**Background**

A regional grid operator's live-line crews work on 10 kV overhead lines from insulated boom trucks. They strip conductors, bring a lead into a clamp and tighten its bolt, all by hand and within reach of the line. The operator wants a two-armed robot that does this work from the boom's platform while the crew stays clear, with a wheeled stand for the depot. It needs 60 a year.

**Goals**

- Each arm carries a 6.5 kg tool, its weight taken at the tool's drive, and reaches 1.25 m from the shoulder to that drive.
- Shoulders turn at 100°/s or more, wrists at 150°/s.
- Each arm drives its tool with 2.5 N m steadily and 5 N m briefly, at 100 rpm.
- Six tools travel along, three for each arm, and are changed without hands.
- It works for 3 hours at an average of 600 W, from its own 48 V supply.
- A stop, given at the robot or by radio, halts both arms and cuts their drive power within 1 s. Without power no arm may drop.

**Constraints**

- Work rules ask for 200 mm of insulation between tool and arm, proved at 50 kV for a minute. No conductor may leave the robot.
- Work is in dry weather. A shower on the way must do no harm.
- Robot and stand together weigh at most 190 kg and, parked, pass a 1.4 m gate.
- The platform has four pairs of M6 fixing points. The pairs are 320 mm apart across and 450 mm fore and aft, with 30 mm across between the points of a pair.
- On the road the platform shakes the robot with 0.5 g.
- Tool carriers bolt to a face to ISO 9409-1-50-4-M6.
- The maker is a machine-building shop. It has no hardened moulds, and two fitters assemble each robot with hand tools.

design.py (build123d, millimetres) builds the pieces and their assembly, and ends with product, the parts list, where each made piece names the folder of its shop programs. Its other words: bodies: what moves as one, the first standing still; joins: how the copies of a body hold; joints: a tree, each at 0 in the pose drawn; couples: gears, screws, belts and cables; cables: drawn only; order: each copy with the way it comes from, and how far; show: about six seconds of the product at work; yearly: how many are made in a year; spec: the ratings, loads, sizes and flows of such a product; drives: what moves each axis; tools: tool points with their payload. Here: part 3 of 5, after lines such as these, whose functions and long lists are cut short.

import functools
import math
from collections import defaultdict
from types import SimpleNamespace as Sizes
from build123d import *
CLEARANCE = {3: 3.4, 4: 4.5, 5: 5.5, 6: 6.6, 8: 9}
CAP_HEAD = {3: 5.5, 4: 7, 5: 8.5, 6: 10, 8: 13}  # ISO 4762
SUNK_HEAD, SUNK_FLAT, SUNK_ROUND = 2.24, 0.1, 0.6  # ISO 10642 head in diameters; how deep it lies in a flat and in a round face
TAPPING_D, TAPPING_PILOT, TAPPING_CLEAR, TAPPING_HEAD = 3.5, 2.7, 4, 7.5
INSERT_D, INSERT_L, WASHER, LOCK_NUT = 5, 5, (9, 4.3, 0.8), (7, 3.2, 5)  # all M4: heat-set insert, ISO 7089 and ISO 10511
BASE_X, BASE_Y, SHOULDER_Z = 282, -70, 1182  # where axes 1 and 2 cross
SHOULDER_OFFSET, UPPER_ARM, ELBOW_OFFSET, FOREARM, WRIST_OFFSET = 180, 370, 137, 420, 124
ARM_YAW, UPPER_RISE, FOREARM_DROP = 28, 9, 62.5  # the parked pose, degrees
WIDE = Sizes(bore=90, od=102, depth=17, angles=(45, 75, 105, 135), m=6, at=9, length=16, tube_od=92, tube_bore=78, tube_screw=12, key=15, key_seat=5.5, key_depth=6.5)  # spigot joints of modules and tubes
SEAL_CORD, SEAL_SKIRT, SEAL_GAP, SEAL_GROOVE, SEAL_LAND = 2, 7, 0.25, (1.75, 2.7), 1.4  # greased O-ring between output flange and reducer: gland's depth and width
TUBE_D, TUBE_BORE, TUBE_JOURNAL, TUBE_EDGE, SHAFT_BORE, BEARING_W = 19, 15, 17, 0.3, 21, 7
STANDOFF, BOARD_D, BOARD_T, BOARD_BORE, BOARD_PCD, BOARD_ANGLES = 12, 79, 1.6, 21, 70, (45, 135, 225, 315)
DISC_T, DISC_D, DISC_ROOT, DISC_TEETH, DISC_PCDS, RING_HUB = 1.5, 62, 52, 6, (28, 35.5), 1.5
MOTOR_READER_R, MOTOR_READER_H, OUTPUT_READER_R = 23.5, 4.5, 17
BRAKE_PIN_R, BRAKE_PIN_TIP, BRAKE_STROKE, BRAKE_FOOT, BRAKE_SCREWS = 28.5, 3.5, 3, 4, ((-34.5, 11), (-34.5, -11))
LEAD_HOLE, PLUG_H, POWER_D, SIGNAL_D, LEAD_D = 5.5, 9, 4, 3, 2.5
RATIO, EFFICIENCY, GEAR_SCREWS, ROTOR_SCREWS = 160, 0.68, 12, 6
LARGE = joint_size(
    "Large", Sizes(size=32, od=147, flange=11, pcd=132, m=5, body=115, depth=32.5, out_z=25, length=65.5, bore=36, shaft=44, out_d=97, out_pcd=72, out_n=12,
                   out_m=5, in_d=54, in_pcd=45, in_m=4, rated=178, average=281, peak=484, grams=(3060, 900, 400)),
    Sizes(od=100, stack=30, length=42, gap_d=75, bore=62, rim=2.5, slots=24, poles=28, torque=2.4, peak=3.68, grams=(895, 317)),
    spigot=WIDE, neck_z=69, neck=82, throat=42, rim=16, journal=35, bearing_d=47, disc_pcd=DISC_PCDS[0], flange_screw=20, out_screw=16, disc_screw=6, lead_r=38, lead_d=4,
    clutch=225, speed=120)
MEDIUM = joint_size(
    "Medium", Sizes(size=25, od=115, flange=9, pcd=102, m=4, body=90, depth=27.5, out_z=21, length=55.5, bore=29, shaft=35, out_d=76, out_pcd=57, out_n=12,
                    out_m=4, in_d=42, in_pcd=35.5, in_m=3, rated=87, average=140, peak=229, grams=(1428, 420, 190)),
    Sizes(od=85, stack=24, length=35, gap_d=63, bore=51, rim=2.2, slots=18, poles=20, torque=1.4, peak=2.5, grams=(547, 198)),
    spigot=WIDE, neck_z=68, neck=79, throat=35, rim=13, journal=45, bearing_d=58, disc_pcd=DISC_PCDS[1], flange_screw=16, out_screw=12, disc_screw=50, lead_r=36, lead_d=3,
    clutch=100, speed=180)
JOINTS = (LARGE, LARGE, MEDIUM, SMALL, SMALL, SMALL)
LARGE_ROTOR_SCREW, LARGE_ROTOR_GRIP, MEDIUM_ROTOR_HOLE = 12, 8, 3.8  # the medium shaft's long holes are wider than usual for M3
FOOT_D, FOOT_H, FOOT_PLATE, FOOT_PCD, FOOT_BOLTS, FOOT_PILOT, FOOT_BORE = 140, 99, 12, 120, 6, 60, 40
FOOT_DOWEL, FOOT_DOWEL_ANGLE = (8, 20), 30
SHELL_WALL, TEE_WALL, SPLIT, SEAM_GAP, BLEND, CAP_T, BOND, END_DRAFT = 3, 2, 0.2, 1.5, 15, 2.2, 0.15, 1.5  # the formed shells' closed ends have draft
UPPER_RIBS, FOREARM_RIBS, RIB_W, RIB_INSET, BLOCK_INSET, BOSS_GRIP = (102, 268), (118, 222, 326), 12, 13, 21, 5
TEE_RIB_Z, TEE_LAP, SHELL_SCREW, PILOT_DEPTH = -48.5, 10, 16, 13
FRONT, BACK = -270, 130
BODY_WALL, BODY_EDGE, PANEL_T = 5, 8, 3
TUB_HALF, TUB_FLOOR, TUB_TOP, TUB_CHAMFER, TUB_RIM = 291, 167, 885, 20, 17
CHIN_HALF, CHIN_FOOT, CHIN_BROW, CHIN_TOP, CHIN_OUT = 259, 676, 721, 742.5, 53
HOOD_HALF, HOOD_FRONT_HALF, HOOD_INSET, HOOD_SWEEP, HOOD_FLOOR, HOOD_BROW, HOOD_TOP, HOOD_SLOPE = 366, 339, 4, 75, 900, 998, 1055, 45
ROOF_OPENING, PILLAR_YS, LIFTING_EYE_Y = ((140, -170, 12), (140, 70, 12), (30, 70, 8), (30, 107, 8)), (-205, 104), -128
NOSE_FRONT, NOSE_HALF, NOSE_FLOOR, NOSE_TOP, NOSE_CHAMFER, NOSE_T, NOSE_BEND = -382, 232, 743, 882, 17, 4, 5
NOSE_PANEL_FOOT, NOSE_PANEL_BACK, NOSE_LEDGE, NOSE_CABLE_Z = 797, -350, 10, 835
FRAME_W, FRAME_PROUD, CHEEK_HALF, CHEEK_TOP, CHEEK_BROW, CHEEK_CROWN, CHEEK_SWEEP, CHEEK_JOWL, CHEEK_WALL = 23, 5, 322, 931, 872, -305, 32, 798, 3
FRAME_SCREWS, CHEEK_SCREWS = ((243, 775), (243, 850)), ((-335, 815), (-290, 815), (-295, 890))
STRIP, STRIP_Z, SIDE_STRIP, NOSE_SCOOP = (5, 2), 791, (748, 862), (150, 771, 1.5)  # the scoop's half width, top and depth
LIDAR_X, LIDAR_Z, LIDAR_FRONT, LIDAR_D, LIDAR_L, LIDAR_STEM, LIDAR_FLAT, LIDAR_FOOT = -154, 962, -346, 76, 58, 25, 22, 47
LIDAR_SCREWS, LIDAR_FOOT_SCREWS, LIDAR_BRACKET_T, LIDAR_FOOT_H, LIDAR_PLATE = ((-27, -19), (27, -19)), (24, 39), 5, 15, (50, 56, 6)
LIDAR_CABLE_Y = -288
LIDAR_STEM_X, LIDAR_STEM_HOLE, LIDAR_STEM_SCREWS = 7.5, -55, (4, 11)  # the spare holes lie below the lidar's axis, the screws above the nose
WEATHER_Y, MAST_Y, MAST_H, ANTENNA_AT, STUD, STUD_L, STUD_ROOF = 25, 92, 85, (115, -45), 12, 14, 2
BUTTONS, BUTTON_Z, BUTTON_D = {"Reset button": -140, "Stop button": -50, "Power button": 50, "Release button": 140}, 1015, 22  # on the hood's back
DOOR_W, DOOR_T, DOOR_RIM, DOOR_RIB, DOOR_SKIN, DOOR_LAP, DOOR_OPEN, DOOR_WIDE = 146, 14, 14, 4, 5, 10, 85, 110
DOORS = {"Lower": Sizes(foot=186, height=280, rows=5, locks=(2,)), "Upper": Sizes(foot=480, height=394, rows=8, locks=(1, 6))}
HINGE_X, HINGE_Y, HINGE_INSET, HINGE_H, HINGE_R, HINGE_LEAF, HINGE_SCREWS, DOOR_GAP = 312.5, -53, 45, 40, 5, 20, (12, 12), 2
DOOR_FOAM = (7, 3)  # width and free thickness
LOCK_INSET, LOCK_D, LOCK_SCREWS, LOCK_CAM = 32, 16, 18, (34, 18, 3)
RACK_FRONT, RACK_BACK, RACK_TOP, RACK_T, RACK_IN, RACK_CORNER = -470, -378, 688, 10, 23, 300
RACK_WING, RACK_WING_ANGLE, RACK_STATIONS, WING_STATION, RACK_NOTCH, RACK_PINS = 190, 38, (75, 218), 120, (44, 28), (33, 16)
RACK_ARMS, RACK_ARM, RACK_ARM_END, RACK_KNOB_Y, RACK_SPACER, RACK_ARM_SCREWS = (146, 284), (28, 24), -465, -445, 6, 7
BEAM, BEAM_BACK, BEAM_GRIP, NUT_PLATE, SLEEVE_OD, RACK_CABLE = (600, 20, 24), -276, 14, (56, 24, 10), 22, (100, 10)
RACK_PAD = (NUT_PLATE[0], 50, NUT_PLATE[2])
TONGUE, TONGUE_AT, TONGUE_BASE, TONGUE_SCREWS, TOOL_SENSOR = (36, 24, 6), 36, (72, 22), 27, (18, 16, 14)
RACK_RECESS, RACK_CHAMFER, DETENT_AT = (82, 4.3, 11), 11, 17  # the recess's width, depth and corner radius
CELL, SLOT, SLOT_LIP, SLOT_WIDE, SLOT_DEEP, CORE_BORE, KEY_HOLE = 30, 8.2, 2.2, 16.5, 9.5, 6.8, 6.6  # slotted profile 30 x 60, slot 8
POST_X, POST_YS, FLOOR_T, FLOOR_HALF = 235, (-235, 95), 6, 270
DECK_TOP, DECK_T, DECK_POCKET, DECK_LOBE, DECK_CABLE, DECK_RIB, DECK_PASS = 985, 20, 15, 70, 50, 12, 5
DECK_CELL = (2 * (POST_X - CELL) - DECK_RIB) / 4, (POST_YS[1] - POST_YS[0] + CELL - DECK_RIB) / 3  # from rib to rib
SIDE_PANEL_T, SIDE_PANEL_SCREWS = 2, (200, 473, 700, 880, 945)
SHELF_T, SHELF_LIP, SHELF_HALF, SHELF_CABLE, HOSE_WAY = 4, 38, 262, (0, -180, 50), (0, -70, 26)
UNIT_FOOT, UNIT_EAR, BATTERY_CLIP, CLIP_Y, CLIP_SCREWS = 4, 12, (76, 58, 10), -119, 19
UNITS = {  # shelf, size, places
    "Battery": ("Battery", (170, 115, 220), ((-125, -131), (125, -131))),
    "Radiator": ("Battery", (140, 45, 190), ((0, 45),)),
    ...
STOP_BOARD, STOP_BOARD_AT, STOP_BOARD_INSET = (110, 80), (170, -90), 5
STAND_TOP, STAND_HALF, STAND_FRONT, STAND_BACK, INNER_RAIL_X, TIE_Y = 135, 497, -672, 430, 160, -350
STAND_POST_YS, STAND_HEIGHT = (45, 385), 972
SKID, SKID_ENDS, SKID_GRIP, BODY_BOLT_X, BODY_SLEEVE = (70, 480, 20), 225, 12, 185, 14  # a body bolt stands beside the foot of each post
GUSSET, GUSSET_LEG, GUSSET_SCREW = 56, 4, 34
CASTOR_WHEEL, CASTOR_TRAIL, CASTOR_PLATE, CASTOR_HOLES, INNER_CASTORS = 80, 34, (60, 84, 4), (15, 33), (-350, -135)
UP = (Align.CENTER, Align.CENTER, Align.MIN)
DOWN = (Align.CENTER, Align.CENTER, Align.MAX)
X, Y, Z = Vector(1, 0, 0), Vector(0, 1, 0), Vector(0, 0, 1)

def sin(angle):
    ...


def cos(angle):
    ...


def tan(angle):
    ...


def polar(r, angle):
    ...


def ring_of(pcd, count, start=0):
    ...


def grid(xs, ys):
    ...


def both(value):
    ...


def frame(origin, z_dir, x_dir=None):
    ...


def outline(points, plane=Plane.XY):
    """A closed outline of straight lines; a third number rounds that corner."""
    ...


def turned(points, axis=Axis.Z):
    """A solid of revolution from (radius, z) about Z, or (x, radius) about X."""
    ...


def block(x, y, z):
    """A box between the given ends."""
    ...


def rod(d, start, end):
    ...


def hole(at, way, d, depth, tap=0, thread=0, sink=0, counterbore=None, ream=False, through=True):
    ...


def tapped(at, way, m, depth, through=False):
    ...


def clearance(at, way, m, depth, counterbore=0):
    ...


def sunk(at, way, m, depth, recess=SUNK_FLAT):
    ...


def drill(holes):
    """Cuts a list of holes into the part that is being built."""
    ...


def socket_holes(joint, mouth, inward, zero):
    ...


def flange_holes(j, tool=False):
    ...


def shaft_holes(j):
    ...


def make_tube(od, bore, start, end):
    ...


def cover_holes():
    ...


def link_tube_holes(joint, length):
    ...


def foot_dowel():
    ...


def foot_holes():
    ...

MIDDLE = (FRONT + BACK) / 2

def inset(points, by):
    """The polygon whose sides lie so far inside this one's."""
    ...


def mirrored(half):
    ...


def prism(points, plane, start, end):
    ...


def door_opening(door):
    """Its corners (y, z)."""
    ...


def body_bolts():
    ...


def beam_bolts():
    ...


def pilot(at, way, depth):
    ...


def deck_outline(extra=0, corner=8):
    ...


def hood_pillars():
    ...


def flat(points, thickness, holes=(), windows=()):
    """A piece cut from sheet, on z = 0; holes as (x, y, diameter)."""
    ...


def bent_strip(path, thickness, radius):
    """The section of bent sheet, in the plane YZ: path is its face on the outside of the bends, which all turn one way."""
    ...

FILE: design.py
def nose_section():
    c = NOSE_CHAMFER
    return [(FRONT, NOSE_TOP), (NOSE_FRONT + c, NOSE_TOP), (NOSE_FRONT, NOSE_TOP - c), (NOSE_FRONT, NOSE_FLOOR + c), (NOSE_FRONT + c, NOSE_FLOOR), (FRONT, NOSE_FLOOR)]


def nose_path():
    section = nose_section()
    return [(FRONT - 0.5, NOSE_TOP), *section[1:-1], (FRONT - CHIN_OUT + 20, NOSE_FLOOR)]


def nose_holes():
    """For the lidar's screws and cable, and the light strip's lead."""
    return ([clearance((LIDAR_X, LIDAR_FRONT + y, NOSE_TOP), -Z, 4, NOSE_T) for y in LIDAR_FOOT_SCREWS]
            + [hole((LIDAR_X, LIDAR_CABLE_Y, NOSE_TOP), -Z, 8, NOSE_T), hole((0, NOSE_FRONT, STRIP_Z), Y, SIGNAL_D, NOSE_T)])


def nose_scoop():
    half, top, deep = NOSE_SCOOP
    return mirrored([(half + top - NOSE_FLOOR, NOSE_FLOOR, 9), (half, top, 9)])


def make_nose():
    with BuildPart() as nose:
        add(prism(bent_strip(nose_path(), NOSE_T, NOSE_BEND), Plane.YZ, -NOSE_HALF + 0.3, NOSE_HALF - 0.3))
        add(prism(nose_scoop(), Plane.XZ, -NOSE_FRONT - NOSE_SCOOP[2], -NOSE_FRONT), mode=Mode.SUBTRACT)
        drill(nose_holes())
    return nose.part


def nose_panel_path():
    around = inset(nose_section(), -PANEL_T - BOND)
    return [(NOSE_PANEL_BACK, around[1][1]), around[1], around[2], (around[2][0], NOSE_PANEL_FOOT)]


def make_nose_panel():
    return prism(bent_strip(nose_panel_path(), PANEL_T, NOSE_BEND + NOSE_T + BOND), Plane.YZ, -NOSE_HALF + 1, NOSE_HALF - 1)


def cheek_section():
    front = NOSE_FRONT - FRAME_PROUD
    return [(FRONT, CHEEK_TOP), (CHEEK_CROWN, CHEEK_TOP), (front + 14, NOSE_TOP + FRAME_PROUD), (front, CHEEK_BROW), (front, NOSE_FLOOR + NOSE_CHAMFER), (front + NOSE_CHAMFER, NOSE_FLOOR),
            (FRONT - BODY_EDGE, NOSE_FLOOR), (FRONT, NOSE_FLOOR + BODY_EDGE)]


def make_nose_frame(side):
    """The black end of the nose, with a ledge that the nose is bonded to."""
    x0, x1, wall = NOSE_HALF, NOSE_HALF + FRAME_W, CHEEK_WALL
    with BuildPart() as end:
        add(prism(cheek_section(), Plane.YZ, x0, x1))
        add(prism(inset(cheek_section(), wall), Plane.YZ, x0 + wall, x1), mode=Mode.SUBTRACT)
        ledge = [(*p, NOSE_BEND) if 0 < k < 5 else (FRONT - 2, p[1]) for k, p in enumerate(inset(nose_section(), NOSE_T + BOND))]
        add(prism(ledge, Plane.YZ, x0 - NOSE_LEDGE, x0))
        add(prism(inset(nose_section(), NOSE_T + wall), Plane.YZ, x0 - NOSE_LEDGE, x0), mode=Mode.SUBTRACT)
        add([rod(10, (x, FRONT, z), (x, FRONT - 16, z)) for x, z in FRAME_SCREWS] + [rod(10, (x0, y, z), (x1, y, z)) for y, z in CHEEK_SCREWS])
        drill([pilot((x, FRONT, z), -Y, PILOT_DEPTH) for x, z in FRAME_SCREWS])
        drill([hole((x0, y, z), X, TAPPING_CLEAR, FRAME_W, counterbore=(TAPPING_HEAD, FRAME_W - BOSS_GRIP)) for y, z in CHEEK_SCREWS])
        drill([hole((x0, FRONT - 50, STRIP_Z), X, 8, wall), hole((x1 - 9, NOSE_FRONT - FRAME_PROUD, STRIP_Z), Y, 3, wall)])  # the strip's lead
        if side < 0:
            mirror(about=Plane.YZ, mode=Mode.REPLACE)
    return end.part


def cheek_body(wall):
    x, front = NOSE_HALF + FRAME_W, NOSE_FRONT - FRAME_PROUD
    with BuildPart() as body:
        add(prism(inset(cheek_section(), wall), Plane.YZ, x, CHEEK_HALF))
        add(prism(inset([(x - 9, NOSE_FLOOR), (x + 12, NOSE_FLOOR), (CHEEK_HALF, CHEEK_JOWL), (CHEEK_HALF, CHEEK_BROW + 20), (CHEEK_HALF - 14, CHEEK_TOP), (x - 9, CHEEK_TOP)], wall), Plane.XZ, 0, 400), mode=Mode.INTERSECT)
        add(prism(inset([(x - 9, front), (x + 5, front), (CHEEK_HALF, front + CHEEK_SWEEP), (CHEEK_HALF, FRONT), (x - 9, FRONT)], wall), Plane.XY, 700, 1000), mode=Mode.INTERSECT)
    return body.part


def make_cheek(side):
    x = NOSE_HALF + FRAME_W
    with BuildPart() as cheek:
        add(cheek_body(0))
        add(cheek_body(CHEEK_WALL), mode=Mode.SUBTRACT)
        add([rod(10, (x, y, z), (CHEEK_HALF - 2, y, z)) for y, z in CHEEK_SCREWS])
        drill([pilot((x, y, z), X, PILOT_DEPTH) for y, z in CHEEK_SCREWS])
        if side < 0:
            mirror(about=Plane.YZ, mode=Mode.REPLACE)
    return cheek.part


def make_light_strip(length):
    with BuildPart() as strip:
        Box(length, *STRIP, align=UP)
    return strip.part

def make_side_light_strip():
    """Runs down the nose frame's front, and on round its chamfer."""
    (wide, thick), (foot, top), front, knee = STRIP, SIDE_STRIP, NOSE_FRONT - FRAME_PROUD, NOSE_FLOOR + NOSE_CHAMFER
    end = front + knee - foot
    return prism([(front, top), (front, knee), (end, foot), (end - thick * cos(45), foot - thick * sin(45)), (front - thick, knee - thick * tan(22.5)), (front - thick, top)], Plane.YZ, -wide / 2, wide / 2)


def lidar_bracket_face(foot):
    """The key-shaped face, about the lidar's axis, down to y = foot."""
    with BuildSketch() as face:
        Circle(LIDAR_D / 2)
        with Locations((0, foot / 2)):
            Rectangle(LIDAR_STEM, -foot)
        fillet([v for v in face.vertices() if foot + 1 < v.Y < -1], 20)
        with Locations((0, LIDAR_FLAT + 20)):
            Rectangle(LIDAR_D, 40, mode=Mode.SUBTRACT)
    return face.sketch


def lidar_stem_screws():
    return grid(both(LIDAR_STEM_X), [NOSE_TOP + z - LIDAR_Z for z in LIDAR_STEM_SCREWS])


def lidar_bracket_holes():
    return [clearance((x, y, LIDAR_BRACKET_T), -Z, 3, LIDAR_BRACKET_T) for x, y in [*LIDAR_SCREWS, *lidar_stem_screws(), *grid(both(LIDAR_STEM_X), [LIDAR_STEM_HOLE])]]


def make_lidar_bracket(drilled=True):
    with BuildPart() as bracket:
        extrude(lidar_bracket_face(NOSE_TOP - LIDAR_Z), LIDAR_BRACKET_T)
        if drilled:
            drill(lidar_bracket_holes())
    return bracket.part


def lidar_foot_holes():
    return ([tapped((x, LIDAR_BRACKET_T, z), Y, 3, 7) for x, z in grid(both(LIDAR_STEM_X), LIDAR_STEM_SCREWS)]
            + [clearance((0, y, LIDAR_FOOT_H), -Z, 4, LIDAR_FOOT_H) for y in LIDAR_FOOT_SCREWS])


def make_lidar_foot():
    with BuildPart() as foot:
        add(block(both(LIDAR_STEM / 2), (LIDAR_BRACKET_T, LIDAR_FOOT), (0, LIDAR_FOOT_H)))
        drill(lidar_foot_holes())
    return foot.part


def lidar_plate_holes():
    return [tapped((0, y, LIDAR_PLATE[2]), -Z, 4, LIDAR_PLATE[2], through=True) for y in LIDAR_FOOT_SCREWS]


def make_lidar_plate(drilled=True):
    """Spreads a knock on the lidar under the nose."""
    wide, long, thick = LIDAR_PLATE
    with BuildPart() as plate:
        add(flat(mirrored([(wide / 2, LIDAR_FOOT + 2 - long, 4), (wide / 2, LIDAR_FOOT + 2, 4)]), thick))
        if drilled:
            drill(lidar_plate_holes())
    return plate.part


def lidar_threads():
    return [((x, y, 0), (x, y, -6)) for x, y in LIDAR_SCREWS]


def make_lidar():
    with BuildPart() as lidar:
        add(turned([(0, 0), (LIDAR_D / 2, 0), (LIDAR_D / 2, -14), (LIDAR_D / 2 - 1, -14), (LIDAR_D / 2 - 1, 12 - LIDAR_L), (LIDAR_D / 2, 12 - LIDAR_L), (LIDAR_D / 2, -LIDAR_L, 4), (0, -LIDAR_L)]))
        add([rod(3, *ends) for ends in lidar_threads()], mode=Mode.SUBTRACT)
    return lidar.part


def with_stud(points, bore=6):
    """A turned shape on z = 0 with a hollow mounting stud under it."""
    return turned([(0, -STUD_ROOF), (bore / 2, -STUD_ROOF), (bore / 2, -STUD_L), (STUD / 2, -STUD_L), (STUD / 2, 0), *points])


def make_weather_sensor():
    louvres = [p for z in (0, 16, 32) for p in ((37 - z / 8, z), (37 - z / 8, z + 2), (32 - z / 8, z + 13), (25, z + 13), (25, z + 16))]
    with BuildPart() as sensor:
        add(with_stud([*louvres, (25, 50), (0, 50)]))
        with Locations((0, 0, 50)):
            with PolarLocations(21, 8, 22.5):
                Cylinder(2.5, 14, align=UP)
        add(turned([(0, 64), (26, 64), (23, 88, 3), (0, 88)]))
    return sensor.part


def make_antenna():
    return with_stud([(37, 0), (37, 20), (28, 35, 6), (0, 35)])


def mast_profile():
    return Sizes(foot=[(STUD / 2 - 0.8, -STUD_L), (STUD / 2, 0.8 - STUD_L), (STUD / 2, -2.5), (STUD / 2 - 0.8, -2.5), (STUD / 2 - 0.8, 0), (20, 0)], stem=[(12, MAST_H), (12, 5), (20, 5)])


def make_mast():
    profile = mast_profile()
    with BuildPart() as mast:
        revolve(outline([(3, -STUD_L), *profile.foot, *profile.stem[::-1], (3, MAST_H)], Plane.XZ))
        drill([hole((0, 0, MAST_H), -Z, STUD - 1, STUD_L + 6, tap=STUD, thread=STUD_L + 2)])
    return mast.part


def make_mast_camera():
    with BuildPart() as camera:
        add(with_stud([(24, 0), (24, 9), (14, 14), (0, 14)]))
        with Locations((0, 0, 36)):
            Sphere(26)
        add(block(both(19), (-30, 14), (59, 64)))
        add(rod(26, (0, -20, 36), (0, -30, 36)), mode=Mode.SUBTRACT)
    return camera.part


def make_camera_window():
    return turned([(0, 0), (12.9, 0), (12.9, 2), (7, 4), (0, 4)])


def make_panel_nut(d):
    with BuildPart() as nut:
        with BuildSketch():
            RegularPolygon(d / 2 + 3, 6, major_radius=False)
            Circle(d / 2, mode=Mode.SUBTRACT)
        extrude(amount=4)
    return nut.part


def make_button(head, height):
    r = BUTTON_D / 2
    return turned([(0, -45), (r - 1, -45), (r - 1, -STUD_L), (r, -STUD_L), (r, 0), (15, 0), (15, 6), (9, 6), (9, height - 10), (head / 2, height - 10), (head / 2, height, 5), (0, height)])


# ---------------------------------------------------------------- doors: x runs from the hinge's axis across the door, z from its outer face inward
def door_row(door, row):
    return (door.height - 2 * DOOR_RIM + DOOR_RIB) / door.rows * (row - (door.rows - 1) / 2)


def door_pockets(door):
    """The cells between the ribs as (x, y, width, height); a latch's cell stays full."""
    wide, high = (DOOR_W - 2 * DOOR_RIM + DOOR_RIB) / 3, door_row(door, 1) - door_row(door, 0)
    return [(HINGE_R + DOOR_W / 2 + wide * column, door_row(door, row), wide - DOOR_RIB, high - DOOR_RIB)
            for column in (-1, 0, 1) for row in range(door.rows) if column < 1 or row not in door.locks]


def door_latches(door):
    return [(HINGE_R + DOOR_W - LOCK_INSET, door_row(door, row)) for row in door.locks]


def door_holes(door):
    hinges = [(HINGE_SCREWS[0], y + dy) for y in both(door.height / 2 - HINGE_INSET) for dy in both(HINGE_SCREWS[1])]
    return ([pilot((*p, DOOR_T), -Z, DOOR_T) for p in hinges] + [hole((x, y, DOOR_T), -Z, LOCK_D + 0.5, DOOR_T) for x, y in door_latches(door)]
            + [hole((x, y + dy, DOOR_T), -Z, TAPPING_PILOT, DOOR_T - 2.5, through=False) for x, y in door_latches(door) for dy in both(LOCK_SCREWS)])


def make_door(door):
    with BuildPart() as leaf:
        with BuildSketch():
            with Locations((HINGE_R + DOOR_W / 2, 0)):
                RectangleRounded(DOOR_W, door.height, 8)
        extrude(amount=DOOR_T)
        with BuildSketch(Plane.XY.offset(DOOR_SKIN)):
            for x, y, wide, high in door_pockets(door):
                with Locations((x, y)):
                    RectangleRounded(wide, high, 6)
        extrude(amount=DOOR_T - DOOR_SKIN, mode=Mode.SUBTRACT)
        drill(door_holes(door))
    return leaf.part


def make_door_seal(door):  # drawn free
    with BuildPart() as seal:
        with BuildSketch(Plane.XY.offset(DOOR_T)):
            with Locations((HINGE_R + DOOR_W / 2, 0)):
                RectangleRounded(DOOR_W - 2, door.height - 2, 7)
                Rectangle(DOOR_W - 2 - 2 * DOOR_FOAM[0], door.height - 2 - 2 * DOOR_FOAM[0], mode=Mode.SUBTRACT)
        extrude(amount=DOOR_FOAM[1])
    return seal.part


def make_hinge_leaf(fixed):
    """About its axis y; z points at the tub, x at the door."""
    face, third = HINGE_X - TUB_HALF - DOOR_GAP - DOOR_T, HINGE_H / 6
    with BuildPart() as leaf:
        if fixed:
            add(block((-HINGE_LEAF, -HINGE_R - 0.3), both(HINGE_H / 2), (0, HINGE_X - TUB_HALF)))
            for end in both(1):
                add([rod(2 * HINGE_R, (0, end * third, 0), (0, end * HINGE_H / 2, 0)), block((-HINGE_R - 1, 0), (end * third, end * HINGE_H / 2), (0, HINGE_R))])
            add(rod(4, (0, -third, 0), (0, third, 0)))
            drill([clearance((-HINGE_SCREWS[0], y, 0), Z, 4, HINGE_X - TUB_HALF, HINGE_X - TUB_HALF - BOSS_GRIP) for y in both(HINGE_SCREWS[1])])
        else:
            add([block((HINGE_R + 0.3, HINGE_LEAF), both(HINGE_H / 2), (face - BOSS_GRIP, face)), block((0, HINGE_R + 1), both(third - 0.1), (face - BOSS_GRIP, HINGE_R))])
            add(rod(2 * HINGE_R, (0, 0.1 - third, 0), (0, third - 0.1, 0)))
            add(rod(4.1, (0, -third, 0), (0, third, 0)), mode=Mode.SUBTRACT)
            drill([hole((HINGE_SCREWS[0], y, face), -Z, TAPPING_CLEAR, BOSS_GRIP) for y in both(HINGE_SCREWS[1])])
    return leaf.part


def make_latch_body():
    """On the door's inner face, z = 0."""
    with BuildPart() as latch:
        with BuildSketch():
            SlotOverall(2 * LOCK_SCREWS + 14, 20, rotation=90)
        extrude(amount=PANEL_T)
        add(make_tube(LOCK_D, 0, -DOOR_T, DOOR_GAP + BODY_WALL + 0.3))
        add(make_tube(8.1, 0, -DOOR_T, 20), mode=Mode.SUBTRACT)
        drill([hole((0, y, 0), Z, TAPPING_CLEAR, PANEL_T) for y in both(LOCK_SCREWS)])
    return latch.part


def make_latch_cam():
    length, wide, thick = LOCK_CAM
    with BuildPart() as cam:
        with BuildSketch(Plane.XY.offset(DOOR_GAP + BODY_WALL + 0.4)):
            with Locations((length / 2 - wide / 4, 0)):
                RectangleRounded(length + wide / 2, wide, 5)
        extrude(amount=thick)
        add([make_tube(8, 0, -DOOR_T - 0.1, DOOR_GAP + BODY_WALL + 1), make_tube(LOCK_D - 1, 0, -DOOR_T - 3, -DOOR_T - 0.1), block(both(7), both(2), (-DOOR_T - 12, -DOOR_T - 3))])
    return cam.part


# ================================================================ tool rack
def rack_stations():
    """Each station's frame lies on the plate's front edge, with y into the plate."""
    return [Pos(x, RACK_FRONT) for x in RACK_STATIONS] + [Pos(RACK_CORNER, RACK_FRONT) * Rot(0, 0, RACK_WING_ANGLE) * Pos(WING_STATION, 0)]


def on_plan(place, x, y):
    return tuple((place * Pos(x, y)).position)[:2]


def rack_outline():
    wing, depth, (wide, deep) = Pos(RACK_CORNER, RACK_FRONT) * Rot(0, 0, RACK_WING_ANGLE), RACK_BACK - RACK_FRONT, RACK_NOTCH
    notch = lambda s: [on_plan(s, -wide / 2 - 5, 0), on_plan(s, -wide / 2, 5), (*on_plan(s, -wide / 2, deep), 8), (*on_plan(s, wide / 2, deep), 8), on_plan(s, wide / 2, 5), on_plan(s, wide / 2 + 5, 0)]
    first, second, third = rack_stations()
    return [(RACK_IN, RACK_FRONT + RACK_CHAMFER), (RACK_IN + RACK_CHAMFER + 3, RACK_FRONT), *notch(first), *notch(second), (RACK_CORNER, RACK_FRONT, 20), *notch(third), (*on_plan(wing, RACK_WING, 0), 5), (*on_plan(wing, RACK_WING, depth), 5),
            (RACK_CORNER - depth * tan(RACK_WING_ANGLE / 2), RACK_BACK, 20), (RACK_IN, RACK_BACK, 5)]


def tongue_screws():
    return [(x, TONGUE_AT + TONGUE_BASE[1] / 2) for x in both(TONGUE_SCREWS)]


def rack_holes():
    return ([tapped((*on_plan(s, *p), RACK_T), -Z, 4, RACK_T, through=True) for s in rack_stations() for p in tongue_screws()]
            + [hole((*on_plan(s, x, RACK_PINS[1]), RACK_T), -Z, 5, RACK_T, ream=True) for s in rack_stations() for x in both(RACK_PINS[0])]
            + [clearance((x, RACK_KNOB_Y, RACK_T), -Z, 8, RACK_T) for x in RACK_ARMS])


def rack_recess():
    wide, deep, corner = RACK_RECESS
    return mirrored([(wide / 2, -2 * corner, corner), (wide / 2, TONGUE_AT, corner)])


def make_rack_plate(side, milled=True):
    """A tool hangs before the plate by a level blade, 60 x 4, which slides into the recess, between the pins and under the tongue; the notch takes the blade's web."""
    with BuildPart() as plate:
        add(flat(rack_outline(), RACK_T))
        if milled:
            add([station * prism(rack_recess(), Plane.XY, RACK_T - RACK_RECESS[1], RACK_T) for station in rack_stations()], mode=Mode.SUBTRACT)
            drill(rack_holes())
        if side < 0:
            mirror(about=Plane.YZ, mode=Mode.REPLACE)
    return plate.part


def tongue_holes():
    return ([tapped((0, y, TONGUE[2]), -Z, 4, TONGUE[2], through=True) for y in (DETENT_AT, TONGUE_AT + TONGUE_BASE[1] / 2)]
            + [clearance((*p, TONGUE[2]), -Z, 4, TONGUE[2]) for p in tongue_screws()])


def make_tongue(drilled=True):
    """Reaches over the recess and holds a tool's blade down."""
    wide, long, thick = TONGUE
    with BuildPart() as tongue:
        add(flat(mirrored([(wide / 2, TONGUE_AT - long, 3), (wide / 2, TONGUE_AT, 3), (TONGUE_BASE[0] / 2, TONGUE_AT, 3), (TONGUE_BASE[0] / 2, TONGUE_AT + TONGUE_BASE[1], 3)]), thick))
        if drilled:
            drill(tongue_holes())
    return tongue.part


def make_ball_detent():
    """Its ball stands out under the tongue, and drops into a dimple in the tool's blade."""
    with BuildPart() as detent:
        add(turned([(0, -0.8), (1.1, -0.8, 0.75), (1.1, 0), (2, 0), (2, TONGUE[2]), (0, TONGUE[2])]))
        add(hex_socket(2, TONGUE[2], 1.5), mode=Mode.SUBTRACT)
    return detent.part


def make_tool_sensor():
    """Looks forward over the tongue at the body of a tool that hangs before the plate."""
    with BuildPart() as sensor:
        Box(*TOOL_SENSOR, align=UP)
        chamfer(sensor.edges().filter_by(Axis.Y).group_by(Axis.Z)[-1], 1)
        add(rod(7, (4, -TOOL_SENSOR[1] / 2, 7), (4, 1 - TOOL_SENSOR[1] / 2, 7)), mode=Mode.SUBTRACT)
        drill([clearance((0, 0, TOOL_SENSOR[2]), -Z, 4, TOOL_SENSOR[2], 3)])
    return sensor.part


def rack_arm_holes():
    length = BEAM_BACK - BEAM[1] - RACK_ARM_END
    return [tapped((x, 0, 0), -Y, 6, 14) for x in both(RACK_ARM_SCREWS)] + [tapped((0, RACK_KNOB_Y - RACK_ARM_END - length, RACK_ARM[1] / 2), -Z, 8, 16)]


def make_rack_arm():
    with BuildPart() as arm:
        add(block(both(RACK_ARM[0] / 2), (RACK_ARM_END - BEAM_BACK + BEAM[1], 0), both(RACK_ARM[1] / 2)))
        drill(rack_arm_holes())
    return arm.part


def beam_holes():
    arms = [side * x + dx for side in both(1) for x in RACK_ARMS for dx in both(RACK_ARM_SCREWS)]
    return Sizes(posts=[clearance((x, -BEAM[1], 0), Y, 6, BEAM[1], BEAM[1] - BEAM_GRIP) for x, z in beam_bolts()], arms=[sunk((x, 0, 0), -Y, 6, BEAM[1]) for x in arms],
                 cables=[hole((x, 0, 0), -Y, RACK_CABLE[1], BEAM[1]) for x in both(RACK_CABLE[0])])


def make_rack_beam():
    holes = beam_holes()
    with BuildPart() as beam:
        add(block(both(BEAM[0] / 2), (-BEAM[1], 0), both(BEAM[2] / 2)))
        drill(holes.posts + holes.arms + holes.cables)
    return beam.part


def make_rack_sleeve():
    return make_tube(SLEEVE_OD, CLEARANCE[6], 0, POST_YS[0] - CELL / 2 - RACK_PAD[2] - BEAM_BACK)


def rack_pad_holes():
    return [clearance((x, 0, RACK_PAD[2]), -Z, 6, RACK_PAD[2]) for x in both(CELL / 2)]


def make_rack_pad(drilled=True):
    """Lies before a frame post, across both slots, so that the sleeves don't bear on the slots' lips."""
    with BuildPart() as pad:
        add(flat(mirrored([(RACK_PAD[0] / 2, y, 4) for y in both(RACK_PAD[1] / 2)]), RACK_PAD[2]))
        if drilled:
            drill(rack_pad_holes())
    return pad.part


def nut_plate_holes():
    return [tapped((x, 0, NUT_PLATE[2]), -Z, 6, NUT_PLATE[2], through=True) for x in both(CELL / 2)]


def make_nut_plate(drilled=True):
    """Lies behind a frame post, across both slots, and takes the beam's bolts."""
    with BuildPart() as plate:
        add(flat(mirrored([(NUT_PLATE[0] / 2, y, 4) for y in both(NUT_PLATE[1] / 2)]), NUT_PLATE[2]))
        if drilled:
            drill(nut_plate_holes())
    return plate.part


def make_star_knob():
    with BuildPart() as knob:
        with BuildSketch(Plane.XY.offset(18)):
            Circle(16)
            with PolarLocations(18.5, 6):
                Circle(5, mode=Mode.SUBTRACT)
        extrude(amount=12)
        add(turned([(0, -30), (4, -30), (4, 0), (11, 0), (11, 9), (7, 11), (7, 18), (0, 18)]))
    return knob.part


# ================================================================ frame, equipment and stand
def slot_outline():
    """A slot in the profile's upper face, y = 0."""
    return mirrored([(SLOT / 2, 0), (SLOT / 2, -SLOT_LIP), (SLOT_WIDE / 2, -SLOT_LIP), (SLOT_WIDE / 2, -5.4), (SLOT_WIDE / 2 + 5.4 - SLOT_DEEP, -SLOT_DEEP)])


def slot_places():
    return [Pos(x, 0) * Rot(0, 0, angle) * Pos(0, CELL / 2) for x, angles in ((-CELL / 2, (0, 90, 180)), (CELL / 2, (0, 180, 270))) for angle in angles]


def profile_hollow():
    return mirrored([(4.5, -12.5), (4.5, -8.5), (9.5, -3.5), (9.5, 3.5), (4.5, 8.5), (4.5, 12.5)])


@functools.cache
def profile_section():
    with BuildSketch() as section:
        Rectangle(2 * CELL, CELL)
        add([place * outline(slot_outline()) for place in slot_places()], mode=Mode.SUBTRACT)
        add(outline(profile_hollow()), mode=Mode.SUBTRACT)
        with Locations([(x, 0) for x in both(CELL / 2)]):
            Circle(CORE_BORE / 2, mode=Mode.SUBTRACT)
    return section.sketch


RAIL_X, CROSS_HALF, FRAME_FOOT = STAND_HALF - CELL, STAND_HALF - 2 * CELL, TUB_FLOOR + BODY_WALL + FLOOR_T
INNER_FROM, INNER_TO = STAND_FRONT + 2 * CELL, STAND_BACK - 2 * CELL
TOP_FROM = STAND_POST_YS[0] - CELL / 2
PROFILES = {  # length; tapped ends; holes for keys and bolts, at these distances, across the width and through the height
    "Outer rail": Sizes(length=STAND_BACK - STAND_FRONT, tapped=False, across=[y + dy - STAND_FRONT for y in (STAND_FRONT + CELL, TIE_Y, STAND_BACK - CELL) for dy in both(CELL / 2)],
                        through=[y - STAND_FRONT for y in STAND_POST_YS]),
    "Cross rail": Sizes(length=2 * CROSS_HALF, tapped=True, across=[CROSS_HALF + x + dx for x in both(INNER_RAIL_X) for dx in both(CELL / 2)], through=[]),
    "Inner rail": Sizes(length=INNER_TO - INNER_FROM, tapped=True, across=[TIE_Y + dy - INNER_FROM for dy in both(CELL / 2)], through=[]),
    "Tie": Sizes(length=CROSS_HALF - INNER_RAIL_X - CELL, tapped=True, across=[], through=[]),
    "Stand post": Sizes(length=STAND_HEIGHT - CELL - STAND_TOP, tapped=True, across=[], through=[]),
    "Top rail": Sizes(length=STAND_POST_YS[1] - STAND_POST_YS[0] + CELL, tapped=False, across=[], through=[y - TOP_FROM for y in STAND_POST_YS]),
    "Frame post": Sizes(length=DECK_TOP - DECK_T - FRAME_FOOT, tapped=True, across=[], through=[beam_bolts()[0][1] - FRAME_FOOT]),
}


def profile_holes(name):
    p, cores = PROFILES[name], both(CELL / 2)
    return ([hole((CELL, 0, z), -X, KEY_HOLE, 2 * CELL) for z in p.across] + [hole((x, CELL / 2, z), -Y, KEY_HOLE, CELL) for z in p.through for x in cores]
            + [hole((x, 0, z), way, CORE_BORE, 24, tap=8, thread=22) for x in cores for z, way in ((0, Z), (p.length, -Z)) if p.tapped])


def make_profile(name):
    with BuildPart() as bar:
        extrude(profile_section(), PROFILES[name].length)
        drill(profile_holes(name))
    return bar.part


def make_slot_nut():
    """A hammer nut: its face lies under the slot's lips, z = 0; x runs along the slot."""
    with BuildPart() as nut:
        add(turned([(3, 1.5), (3.95, 1.5), (3.95, 0), (7.9, 0), (7.9, -3), (6.4, -4.5), (3, -4.5)]))
        add(block(both(3.96), both(8), both(8)), mode=Mode.INTERSECT)
    return nut.part


def make_gusset():
    with BuildPart() as gusset:
        add(prism([(0, 0), (GUSSET, 0), (GUSSET, GUSSET_LEG), (GUSSET_LEG, GUSSET), (0, GUSSET)], Plane.XY, -14, 14))
        add(block((GUSSET_LEG, GUSSET), (GUSSET_LEG, GUSSET), both(11)), mode=Mode.SUBTRACT)
        drill([clearance((GUSSET_SCREW, 0, 0), Y, 6, GUSSET_LEG), clearance((0, GUSSET_SCREW, 0), X, 6, GUSSET_LEG)])
    return gusset.part


def castor_screws():
    return [(side * CASTOR_HOLES[0], side * CASTOR_HOLES[1]) for side in both(1)]


def make_castor_fork():
    """Hangs under z = 0, with its wheel trailing along x."""
    axle, (wide, long, thick) = CASTOR_WHEEL / 2 - STAND_TOP + CELL, CASTOR_PLATE
    with BuildPart() as fork:
        add(flat(mirrored([(wide / 2, -long / 2, 6), (wide / 2, long / 2, 6)]), -thick, [(x, y, CLEARANCE[6]) for x, y in castor_screws()]))
        add(make_tube(48, 0, -16, -thick))
        add(prism([(-22, -14), (36, -14), (CASTOR_TRAIL + 14, axle - 12, 10), (CASTOR_TRAIL - 14, axle - 12, 8)], Plane.XZ, -20, 20))
        add(block((-40, 80), both(17), (-19, -120)), mode=Mode.SUBTRACT)
        add(rod(10, (CASTOR_TRAIL, -23, axle), (CASTOR_TRAIL, 23, axle)))
        add(prism([(30, -14), (52, -8), (72, -24), (78, -20), (80, -23), (70, -32), (50, -19), (30, -19)], Plane.XZ, -17, 17))  # the brake's pedal, down
    return fork.part


def make_castor_wheel():
    r = CASTOR_WHEEL / 2
    return turned([(5.05, -16.8), (12, -16.8), (12, -9), (r - 12, -9), (r - 10, -15), (r, -15, 6), (r, 15, 6), (r - 10, 15), (r - 12, 9), (12, 9), (12, 16.8), (5.05, 16.8)])


def skid_holes():
    thick = SKID[2]
    return Sizes(body=[tapped((BODY_BOLT_X - INNER_RAIL_X, y - MIDDLE, thick), -Z, 6, thick, through=True) for y in POST_YS],
                 ends=[clearance((x, y, thick), -Z, 6, thick, thick - SKID_GRIP) for x, y in grid(both(CELL / 2), both(SKID_ENDS))])


def make_skid():
    """Stays on the robot; its ends stand out from under the body, and are bolted to the stand or the work platform."""
    holes = skid_holes()
    with BuildPart() as skid:
        Box(*SKID, align=UP)
        drill(holes.body + holes.ends)
    return skid.part


def make_body_sleeve():
    """Takes a body bolt's pull past bumper and tub."""
    return make_tube(BODY_SLEEVE, CLEARANCE[6], 0, TUB_FLOOR + BODY_WALL - STAND_TOP - SKID[2])


def post_screws():
    return [(x + dx, y) for x, y in grid(both(POST_X), POST_YS) for dx in both(CELL / 2)]


def floor_holes():
    return [sunk((x, y, 0), Z, 8, FLOOR_T) for x, y in post_screws()]


def make_floor_plate(drilled=True):
    y0, y1 = POST_YS[0] - CELL / 2, POST_YS[1] + CELL / 2
    with BuildPart() as plate:
        add(flat(mirrored([(FLOOR_HALF, y0, 6), (FLOOR_HALF, y1, 6)]), FLOOR_T, [(*p, CLEARANCE[6]) for p in body_bolts()], [mirrored([(140, y0 + 45, 20), (140, y1 - 45, 20)])]))
        if drilled:
            drill(floor_holes())
    return plate.part


def make_side_panel():
    """Braces two posts fore and aft; flat, with x along the body's y, a window behind each door and a notch for the arm's cables."""
    (y0, y1), z0, z1 = (POST_YS[0] - CELL / 2, POST_YS[1] + CELL / 2), FRAME_FOOT + 1, DECK_TOP - DECK_T - 1
    notch = [(BASE_Y + DECK_CABLE / 2, z1, 4), (BASE_Y + DECK_CABLE / 2, HOOD_FLOOR, 8), (BASE_Y - DECK_CABLE / 2, HOOD_FLOOR, 8), (BASE_Y - DECK_CABLE / 2, z1, 4)]
    return flat([(y0, z0, 4), (y1, z0, 4), (y1, z1, 4), *notch, (y0, z1, 4)], SIDE_PANEL_T, [(y, z, CLEARANCE[6]) for y, z in grid(POST_YS, SIDE_PANEL_SCREWS)],
                [door_opening(door) for door in DOORS.values()])


def deck_pockets():
    """(x, y, width, length) of the lightening pockets, between ribs that run from arm to arm."""
    wide, long = DECK_CELL
    return [(wide * (column - 1.5), MIDDLE + long * row, wide - DECK_RIB, long - DECK_RIB) for column in range(4) for row in (-1, 0, 1)]


def deck_holes():
    arms = lambda spots: [(side * BASE_X + x, BASE_Y + y, DECK_T) for side in both(1) for x, y in spots]
    return ([tapped(p, -Z, 8, DECK_T, through=True) for p in arms(ring_of(FOOT_PCD, FOOT_BOLTS))] + [hole(p, -Z, FOOT_DOWEL[0], DECK_T, ream=True) for p in arms([foot_dowel()])]
            + [clearance((x, y, DECK_T), -Z, 8, DECK_T) for x, y in post_screws()] + [tapped((x, y, DECK_T), -Z, 6, DECK_T, through=True) for x, y in hood_pillars()]
            + [tapped((x, LIFTING_EYE_Y, DECK_T), -Z, 10, DECK_T, through=True) for x in both(DECK_CELL[0])])


def deck_windows():
    return [(x, BASE_Y, FOOT_PILOT) for x in both(BASE_X)] + [(x, y, DECK_CABLE) for x, y, *size in deck_pockets() if abs(x) < 60 and y >= MIDDLE]


def make_deck():
    with BuildPart() as deck:
        add(flat(deck_outline(), DECK_T, deck_windows()))
        with BuildSketch(Plane.XY.offset(DECK_T)):
            for x, y, wide, long in deck_pockets():
                with Locations((x, y)):
                    RectangleRounded(wide, long, 10)
        extrude(amount=-DECK_POCKET, mode=Mode.SUBTRACT)
        drill(deck_holes())
    return deck.part


def unit_screws(name):
    """One in each ear; a battery has both in the ear that faces its door."""
    wide, deep, high = UNITS[name][1]
    return [((1 if name == "Battery" else side) * (wide + UNIT_EAR) / 2, side * (deep / 2 - 10)) for side in both(1)]


def unit_places(name):
    return [Pos(x, y) * Rot(0, 0, 180 if name == "Battery" and x < 0 else 0) for x, y in UNITS[name][2]]


def clip_screws():
    return [(0, CLIP_Y + y) for y in both(CLIP_SCREWS)]


def make_battery_clip():
    """The batteries' inner ears slide under its lips."""
    (wide, long, high), (shelf, size, places) = BATTERY_CLIP, UNITS["Battery"]
    stop, lip = places[1][0] - size[0] / 2 - UNIT_EAR - 1, UNIT_FOOT + 0.4
    with BuildPart() as clip:
        add(prism(mirrored([(stop, 0), (stop, lip, 0.8), (wide / 2 - 3, lip), (wide / 2, lip + 2), (wide / 2, high)]), Plane.XZ, -CLIP_Y - long / 2, -CLIP_Y + long / 2))
        drill([clearance((x, y, high), -Z, 4, high) for x, y in clip_screws()])
    return clip.part


def stop_board_holes():
    return grid(both(STOP_BOARD[0] / 2 - STOP_BOARD_INSET), both(STOP_BOARD[1] / 2 - STOP_BOARD_INSET))


def shelf_path():
    y0, y1 = POST_YS[0] + CELL / 2, POST_YS[1] - CELL / 2
    return [(y0, SHELF_LIP), (y0, 0), (y1, 0), (y1, SHELF_LIP)]


def shelf_screws():
    return [(x, y, SHELF_LIP - 13) for x in both(POST_X + CELL / 2) for y, z in shelf_path()[1:3]]


def shelf_holes(shelf):
    spots = [on_plan(place, *p) for name in UNITS if UNITS[name][0] == shelf for place in unit_places(name) for p in unit_screws(name)] + clip_screws() * (shelf == "Battery")
    holes = [tapped((x, y, SHELF_T), -Z, 4, SHELF_T, through=True) for x, y in spots]
    return holes + [tapped((STOP_BOARD_AT[0] + x, STOP_BOARD_AT[1] + y, SHELF_T), -Z, 3, SHELF_T, through=True) for x, y in stop_board_holes() if shelf == "Power"]


def make_shelf(shelf):
    with BuildPart() as tray:
        add(prism(bent_strip(shelf_path(), SHELF_T, SHELF_T), Plane.YZ, -SHELF_HALF, SHELF_HALF))
        drill([hole((x, y, 0), Z, d, SHELF_T) for x, y, d in (SHELF_CABLE, HOSE_WAY)] + [clearance(p, Y if p[1] < MIDDLE else -Y, 6, SHELF_T) for p in shelf_screws()] + shelf_holes(shelf))
    return tray.part


def make_bush(d):
    """Lines a shelf's hole; its flange lies on z = 0, and its slit skirt snaps in under the shelf."""
    r, under = d / 2 - 0.05, -SHELF_T - 0.2
    with BuildPart() as bush:
        add(turned([(r - 1, under - 3), (r - 0.3, under - 3), (r + 0.5, under - 0.5), (r + 0.5, under), (r, under), (r, 0), (r + 2.5, 0), (r + 2.5, 1.5), (r - 1, 1.5, 1)]))
        with PolarLocations(r, 12):
            Box(4, 1.5, 3 - under, align=DOWN, mode=Mode.SUBTRACT)
    return bush.part


def make_unit(name):
    """A bought unit in its case, with two mounting ears, and its sockets on top."""
    wide, deep, high = UNITS[name][1]
    with BuildPart() as unit:
        Box(wide, deep, high, align=UP)
        fillet(unit.edges().filter_by(Axis.Z), 3)
        Box(wide + 2 * UNIT_EAR, deep - 8, UNIT_FOOT, align=UP)
        add(block(both(wide / 2 - 8), both(7), (high, high + 8)))
        if name == "Radiator":
            add(rod(120, (0, -deep / 2, high - 70), (0, 22 - deep / 2, high - 70)), mode=Mode.SUBTRACT)
            add(rod(44, (0, -deep / 2, high - 70), (0, 0, high - 70)))
        elif name in ("Computer", "Arm controller", "Brake resistor") or "converter" in name:
            with Locations([(0, side * deep / 2, z) for side in both(1) for z in range(10, high - 4, 8)]):  # cooling fins
                Box(wide - 12, 8, 4, mode=Mode.SUBTRACT)
        drill([clearance((x, y, UNIT_FOOT), -Z, 4, UNIT_FOOT) for x, y in unit_screws(name)])
    return unit.part


def make_stop_board():
    return flat(mirrored([(STOP_BOARD[0] / 2, y, 3) for y in both(STOP_BOARD[1] / 2)]), BOARD_T, [(x, y, 3.2) for x, y in stop_board_holes()])


# ================================================================ standard nuts and screws: a screw's shank points to -z
def hex_socket(across, top, depth):
    with BuildPart() as key:
        with BuildSketch(Plane.XY.offset(top)):
            RegularPolygon(across / 2, 6, major_radius=False)
        extrude(amount=-depth)
    return key.part


def make_lock_nut():
    across, body, height = LOCK_NUT
    with BuildPart() as nut:
        with BuildSketch():
            RegularPolygon(across / 2, 6, major_radius=False)
        extrude(amount=body)
        add(turned([(0, body), (3.3, body), (2.8, height), (0, height)]))
        add(make_tube(4, 0, 0, height), mode=Mode.SUBTRACT)
    return nut.part


@functools.cache
def make_screw(standard, d, length):
    r, top, key = d / 2, 0, 0
    shank = [(0, -length), (r - 0.075 * d, -length), (r, 0.075 * d - length)]
    if standard == "ISO4762":
        points, top, key = [*shank, (r, 0), (CAP_HEAD[d] / 2, 0), (CAP_HEAD[d] / 2, d), (0, d)], d, {3: 2.5, 4: 3, 5: 4, 6: 5, 8: 6}[d]
    elif standard == "ISO10642":
        points, key = [*shank, (r, r - SUNK_HEAD * r), (SUNK_HEAD * r, 0), (0, 0)], {3: 2, 4: 2.5, 6: 4, 8: 5}[d]
    elif standard == "ISO7380":
        head = {3: 5.7, 4: 7.6, 6: 10.5, 8: 14}[d] / 2
        points, top, key = [*shank, (r, 0), (head, 0), (head, 0.12 * d), (0.85 * head, 0.27 * d), (0.42 * head, 0.55 * d), (0, 0.55 * d)], 0.55 * d, {3: 2, 4: 2.5, 6: 3.7, 8: 4.7}[d]
    elif standard == "ISO4026":
        points, key = [*shank, (r, 0), (0, 0)], r
    else:
        points = [(0, -length), (0.35, -length), (r, 2.8 - length), (r, 0), (3.3, 0), (3.3, 1.7), (2.25, 2.9), (0, 2.9)]
    with BuildPart() as screw:
        add(turned(points))
        if key:
            add(hex_socket(key, top, 0.45 * d), mode=Mode.SUBTRACT)
    return screw.part


# ================================================================ layout: where each copy stands, what it moves with, and when it goes in
PLACES, BODIES = defaultdict(list), defaultdict(list, frame=[])
JOINS, AXES, COUPLES, DRIVES, TOOLS, CABLES, SCREWS = [], [], [], [], [], [], {}
SCREW_NAMES = {"ISO4762": "Cap screw M", "ISO10642": "Countersunk screw M", "ISO7380": "Button screw M", "ISO4026": "Set screw M", "TAPPING": "Tapping screw "}
SIDES = {-1: "left", 1: "right"}  # as seen from the front
ORIGIN = Location()


def xyz(vector):
    return [round(v, 4) + 0.0 for v in Vector(vector)]


def at(place, *point):
    return (place * Pos(*point)).position


def along(place, way=Z):
    return at(place, *way) - place.position


def copy(name, place, body="frame"):
    PLACES[name].append(place)
    BODIES[body].append(f"{name}-{len(PLACES[name])}")
    return BODIES[body][-1]


def join(a, b, how):
    JOINS.append([a, b, how])

class Bench:
    """The steps that build the product, or a group of it that is built aside."""

    def __init__(self, name=""):
        self.name, self.steps = name, []

    def step(self, copies, way=None, travel=0):
        self.steps.append({"put": list(copies), **({"from": xyz(way), "travel": travel} if way else {})})

    def turn_off(self, *moves):
        """Adds further straight moves to the last step."""
        last = self.steps[-1]
        last["path"] = [xyz(Vector(last.pop("from")) * last.pop("travel")), *map(xyz, moves)]

    def put(self, name, place, way=None, travel=0, body="frame"):
        self.step([copy(name, place, body)], way, travel)
        return BODIES[body][-1]

    def put_all(self, name, places, way, travel, body="frame"):
        names = [copy(name, place, body) for place in places]
        self.step(names, way, travel)
        return names

    def mount(self, group, way=None, travel=0):
        self.steps.append({"group": group.name, "steps": group.steps})
        self.step(["@" + group.name], way, travel)

    def screws(self, standard, d, length, places, body="frame", travel=60):
        """Each place's z points from the work to the head."""
        name, batches, names = f"{SCREW_NAMES[standard]}{d}x{length}", defaultdict(list), []
        SCREWS[name] = standard, d, length
        for place in places:
            batches[tuple(xyz(along(place)))].append(place)
        for way, batch in batches.items():
            names += self.put_all(name, batch, Vector(way), travel, body)
        return names


def heads(place, points, way=Z):
    return [place * frame(point, way) for point in points]


def heads_in(place, holes):
    """Where the heads of screws lie in these holes."""
    depth = lambda h: h.counterbore[1] if h.counterbore else (h.sink - SUNK_HEAD * min(CLEARANCE, key=lambda m: abs(CLEARANCE[m] - h.d))) / 2 if h.sink else 0
    return [place * frame(h.at + h.way * depth(h), -h.way) for h in holes]


def socket_screws(bench, joint, place, mouth, inward, zero, body, tube=False):
    bench.screws("ISO10642", joint.m, joint.tube_screw if tube else joint.length, heads_in(place, socket_holes(joint, mouth, inward, zero)), body, 30)


def key_pins(bench, joint, spigot, place, holes, body):
    for h in holes:
        if h.ream:
            seat = place * frame(h.at + h.way * joint.key_seat, -h.way)
            join(bench.put("Key pin", seat, along(seat), 15, body), spigot, "press")


def cable(d, finish, *points):
    """Each point: body, place, position and direction in that place."""
    CABLES.append({"d": d, "finish": finish, "through": [[body, xyz(at(place, *p)), xyz(along(place, Vector(way).normalized()))] for body, place, p, way in points]})


# ---------------------------------------------------------------- a joint module
def joint_module(name, j, seat, output, housed, driven, tool=False):
    """seat is the housing's frame and output the flange's; housed and driven are their bodies."""
    bench, rotor, front, size, g = Bench(name), name + " rotor", along(seat), j.name, j.gear
    housing = bench.put(f"{size} housing", seat, body=housed)
    stator = bench.put(f"{size} stator", seat, front, 90, housed)

    train = Bench(name + " gear train")
    reducer = [copy(f"{size} reducer housing", seat, housed), copy(f"{size} reducer output", output, driven), copy(f"{size} reducer input", seat, rotor)]
    train.step(reducer)
    shaft = train.put(f"{size} rotor shaft", seat, -front, 50, rotor)
    if j is LARGE:
        train.screws("ISO4762", 4, LARGE_ROTOR_SCREW, heads_in(seat, shaft_holes(j)[:ROTOR_SCREWS]), rotor)
    magnets = train.put(f"{size} rotor", seat, -front, 60, rotor)
    race, bearing = seat * Pos(0, 0, j.wall - BEARING_W), f"Bearing {j.journal}"
    outer, inner = copy(bearing + " outer ring", race, housed), copy(bearing + " inner ring", race, rotor)
    train.step([outer, inner], -front, 30)
    steady = [copy(f"Bearing {TUBE_JOURNAL} {word} ring", seat * Pos(0, 0, j.shaft_end), body) for word, body in (("outer", rotor), ("inner", driven))]
    train.step(steady, -front, 30)
    bench.mount(train, front, 110)
    bench.screws("ISO4762", g.m, j.flange_screw, heads(seat, [(x, y, g.flange) for x, y in ring_of(g.pcd, GEAR_SCREWS, 15)]), housed)

    bench.put(f"{size} clutch spring", seat * Pos(0, 0, j.shaft_end + DISC_T), -front, 60, rotor)
    bench.put(f"Brake disc {j.journal}", seat * Pos(0, 0, j.shaft_end), -front, 60, rotor)
    bench.put("Motor encoder ring", seat * frame((0, 0, j.shaft_end), -Z, X), -front, 60, rotor)
    bench.screws("ISO4762", 3, j.disc_screw, heads(seat, [(x, y, j.shaft_end - RING_HUB) for x, y in ring_of(j.disc_pcd, ROTOR_SCREWS, 30 * (j is MEDIUM))], -Z), rotor, 90)
    bay, pin = seat * Pos(0, 0, j.floor), name + " brake pin"
    brake = [copy("Brake solenoid", bay, housed), copy("Brake pin", bay, pin)]
    bench.step(brake, -front, 60)
    bench.screws("ISO4762", 3, 10, heads(seat, [(x, y, j.floor - BRAKE_FOOT) for x, y in BRAKE_SCREWS], -Z), housed)

    outlet = Bench(name + " output")
    flange = outlet.put("Tool flange" if tool else f"{size} output flange", output, body=driven)
    tube = outlet.put(f"{size} encoder tube", output, -front, 30, driven)
    outlet.put(f"{size} O-ring", output * Pos(0, 0, j.groove + SEAL_GROOVE[1] / 2), -front, 130, driven)
    key_pins(outlet, j.spigot, flange, output, flange_holes(j, tool).radial, driven)
    bench.mount(outlet, front, 160)
    bench.screws("ISO4762", g.out_m, j.out_screw, heads_in(output, flange_holes(j, tool).axial[:g.out_n]), driven)

    posts = [polar(BOARD_PCD / 2, angle) for angle in BOARD_ANGLES]
    bench.put_all("Standoff", [seat * frame((x, y, j.floor), -Z, X) for x, y in posts], -front, 60, housed)
    card, face = Bench(name + " board"), seat * frame((0, 0, j.board), -Z, X)
    board = card.put("Drive board", face, body=housed)
    readers = [card.put("Motor encoder reader", face * Pos(0, MOTOR_READER_R, -MOTOR_READER_H) * Rot(0, 0, 90), front, 20, housed),
               card.put("Output encoder reader", face * Pos(0, -OUTPUT_READER_R, BOARD_T) * Rot(0, 0, 90), -front, 20, housed)]
    bench.mount(card, -front, 60)
    bench.screws("ISO4762", 3, 6, heads(seat, [(x, y, j.board - BOARD_T) for x, y in posts], -Z), housed)
    ring = bench.put("Output encoder ring", output * Pos(0, 0, j.tube_end), -front, 40, driven)
    bush = bench.put("Tube bush", output * Pos(0, 0, j.tube_end), -front, 30, driven)

    for a, b, how in ((stator, housing, "glue"), (outer, housing, "glue"), (inner, shaft, "press"), (magnets, shaft, "glue"), (steady[0], shaft, "press"), (tube, flange, "glue"),
                      (ring, tube, "clamp"), (bush, tube, "press"), (readers[0], board, "solder"), (readers[1], board, "solder")):
        join(a, b, how)
    slide = {"name": pin, "type": "slide", "on": housed, "moves": pin, "at": xyz(at(bay, -BRAKE_PIN_R, 0, -BRAKE_PIN_TIP)), "axis": xyz(front), "range": [0, BRAKE_STROKE], "holds_by": brake}
    return Sizes(bench=bench, j=j, brake=slide, seat=seat, output=output, housed=housed, driven=driven, rotor=rotor, housing=housing, flange=flange, motor=[stator, magnets], reducer=reducer,
                 face=face)


def close_joint(bench, module):
    """The cover goes on once the neck is joined and its cables are connected."""
    lid, back = module.seat * Pos(0, 0, module.j.end), -along(module.seat)
    bench.put("Cover gasket", lid, back, 20, module.housed)
    bench.put("Joint cover", lid, back, 20, module.housed)
    bench.screws("ISO10642", 3, 10, heads_in(lid, cover_holes()), module.housed)


# ---------------------------------------------------------------- an arm
AXIS_NAMES = ("base", "shoulder", "elbow", "wrist 1", "wrist 2", "wrist 3")
LINK_NAMES = ("shoulder link", "upper arm", "forearm", "first wrist link", "second wrist link", "rod unit")
ELBOW_FOLD = 159  # either way from straight, where the first wrist meets the shoulder


def arm_frames(side):
    reach, across = Vector(side * sin(ARM_YAW), -cos(ARM_YAW), 0), Vector(-side * cos(ARM_YAW), -sin(ARM_YAW), 0)
    upper, fore = reach * cos(UPPER_RISE) + Z * sin(UPPER_RISE), reach * cos(FOREARM_DROP) - Z * sin(FOREARM_DROP)
    base = Vector(side * BASE_X, BASE_Y, SHOULDER_Z)
    shoulder = base + across * SHOULDER_OFFSET
    elbow = shoulder + upper * UPPER_ARM
    bend = elbow - across * ELBOW_OFFSET
    wrist_1 = bend + fore * FOREARM
    wrist_2 = wrist_1 + across * WRIST_OFFSET
    wrist_3 = wrist_2 - reach * WRIST_OFFSET
    axes = ((base, -Z, across, X), (shoulder, -across, upper, -Z), (elbow, -across, -upper, fore), (wrist_1, across, -fore, -reach), (wrist_2, -reach, -across, -Z), (wrist_3, -Z, reach, side * X))
    return Sizes(centres=[frame(origin, z, neck) for origin, z, neck, zero in axes], bend=frame(bend, across, fore), foot=Pos(base.X, base.Y, DECK_TOP),
                 seats=[frame(origin + z * j.neck_z, z, neck) for j, (origin, z, neck, zero) in zip(JOINTS, axes)],
                 outputs=[frame(origin + z * j.neck_z, z, zero) for j, (origin, z, neck, zero) in zip(JOINTS, axes)])


def arm_modules(side):
    arm = arm_frames(side)
    arm.side, arm.name, arm.modules = side, SIDES[side], []
    arm.links = ["frame"] + [f"{arm.name} {link}" for link in LINK_NAMES]
    for k, j in enumerate(JOINTS):
        name, parent, child, reversed_ = f"{arm.name} {AXIS_NAMES[k]}", arm.links[k], arm.links[k + 1], k < 2  # the first two housings ride on the link that they move
        module = joint_module(name, j, arm.seats[k], arm.outputs[k], *((child, parent) if reversed_ else (parent, child)), tool=k == 5)
        line, bent = {"type": "hinge", "at": xyz(arm.seats[k].position), "axis": xyz(along(arm.seats[k]) * side)}, UPPER_RISE + FOREARM_DROP
        # Within these ranges the controller keeps the links off the hood and off each other.
        AXES.append({"name": name, "on": parent, "moves": child, **line, "range": [-ELBOW_FOLD - bent, ELBOW_FOLD - bent] if k == 2 else [-360, 360]})
        AXES.extend([{"name": module.rotor, "on": module.housed, "moves": module.rotor, **line}, module.brake])
        COUPLES.append({"follows": module.rotor, "drive": name, "ratio": RATIO if reversed_ else -RATIO, "between": [module.reducer[2], module.reducer[1]], "unit": True})
        # A full load at full stretch takes 236 N m at the shoulder, 132 at the elbow and 51 at the wrist, each within the lasting torque.
        DRIVES.append({"joint": name, "by": module.motor, "rated": j.lasting, "peak": j.peak, "speed": j.speed, "brake": True})
        arm.modules.append(module)
    return arm


def join_neck(bench, module, tube=False):
    socket_screws(bench, module.j.spigot, module.seat, (module.j.neck, 0, -module.j.neck_z), -X, Z, module.housed, tube)
    close_joint(bench, module)


def fit_base_joint(bench, arm):
    bench.put("Arm foot", arm.foot, Z, 30)
    bench.screws("ISO4762", 8, 30, heads_in(arm.foot, foot_holes().axial))
    bench.mount(arm.modules[0].bench, Z, 40)
    socket_screws(bench, WIDE, arm.foot, (0, 0, FOOT_H), -Z, X, "frame")


def fit_link_tube(bench, name, place, joint, length, body):
    pinned = Bench(body + " tube")
    tube = pinned.put(name, place, body=body)
    key_pins(pinned, joint, tube, place, link_tube_holes(joint, length), body)
    bench.mount(pinned, along(place), 40)
    return tube
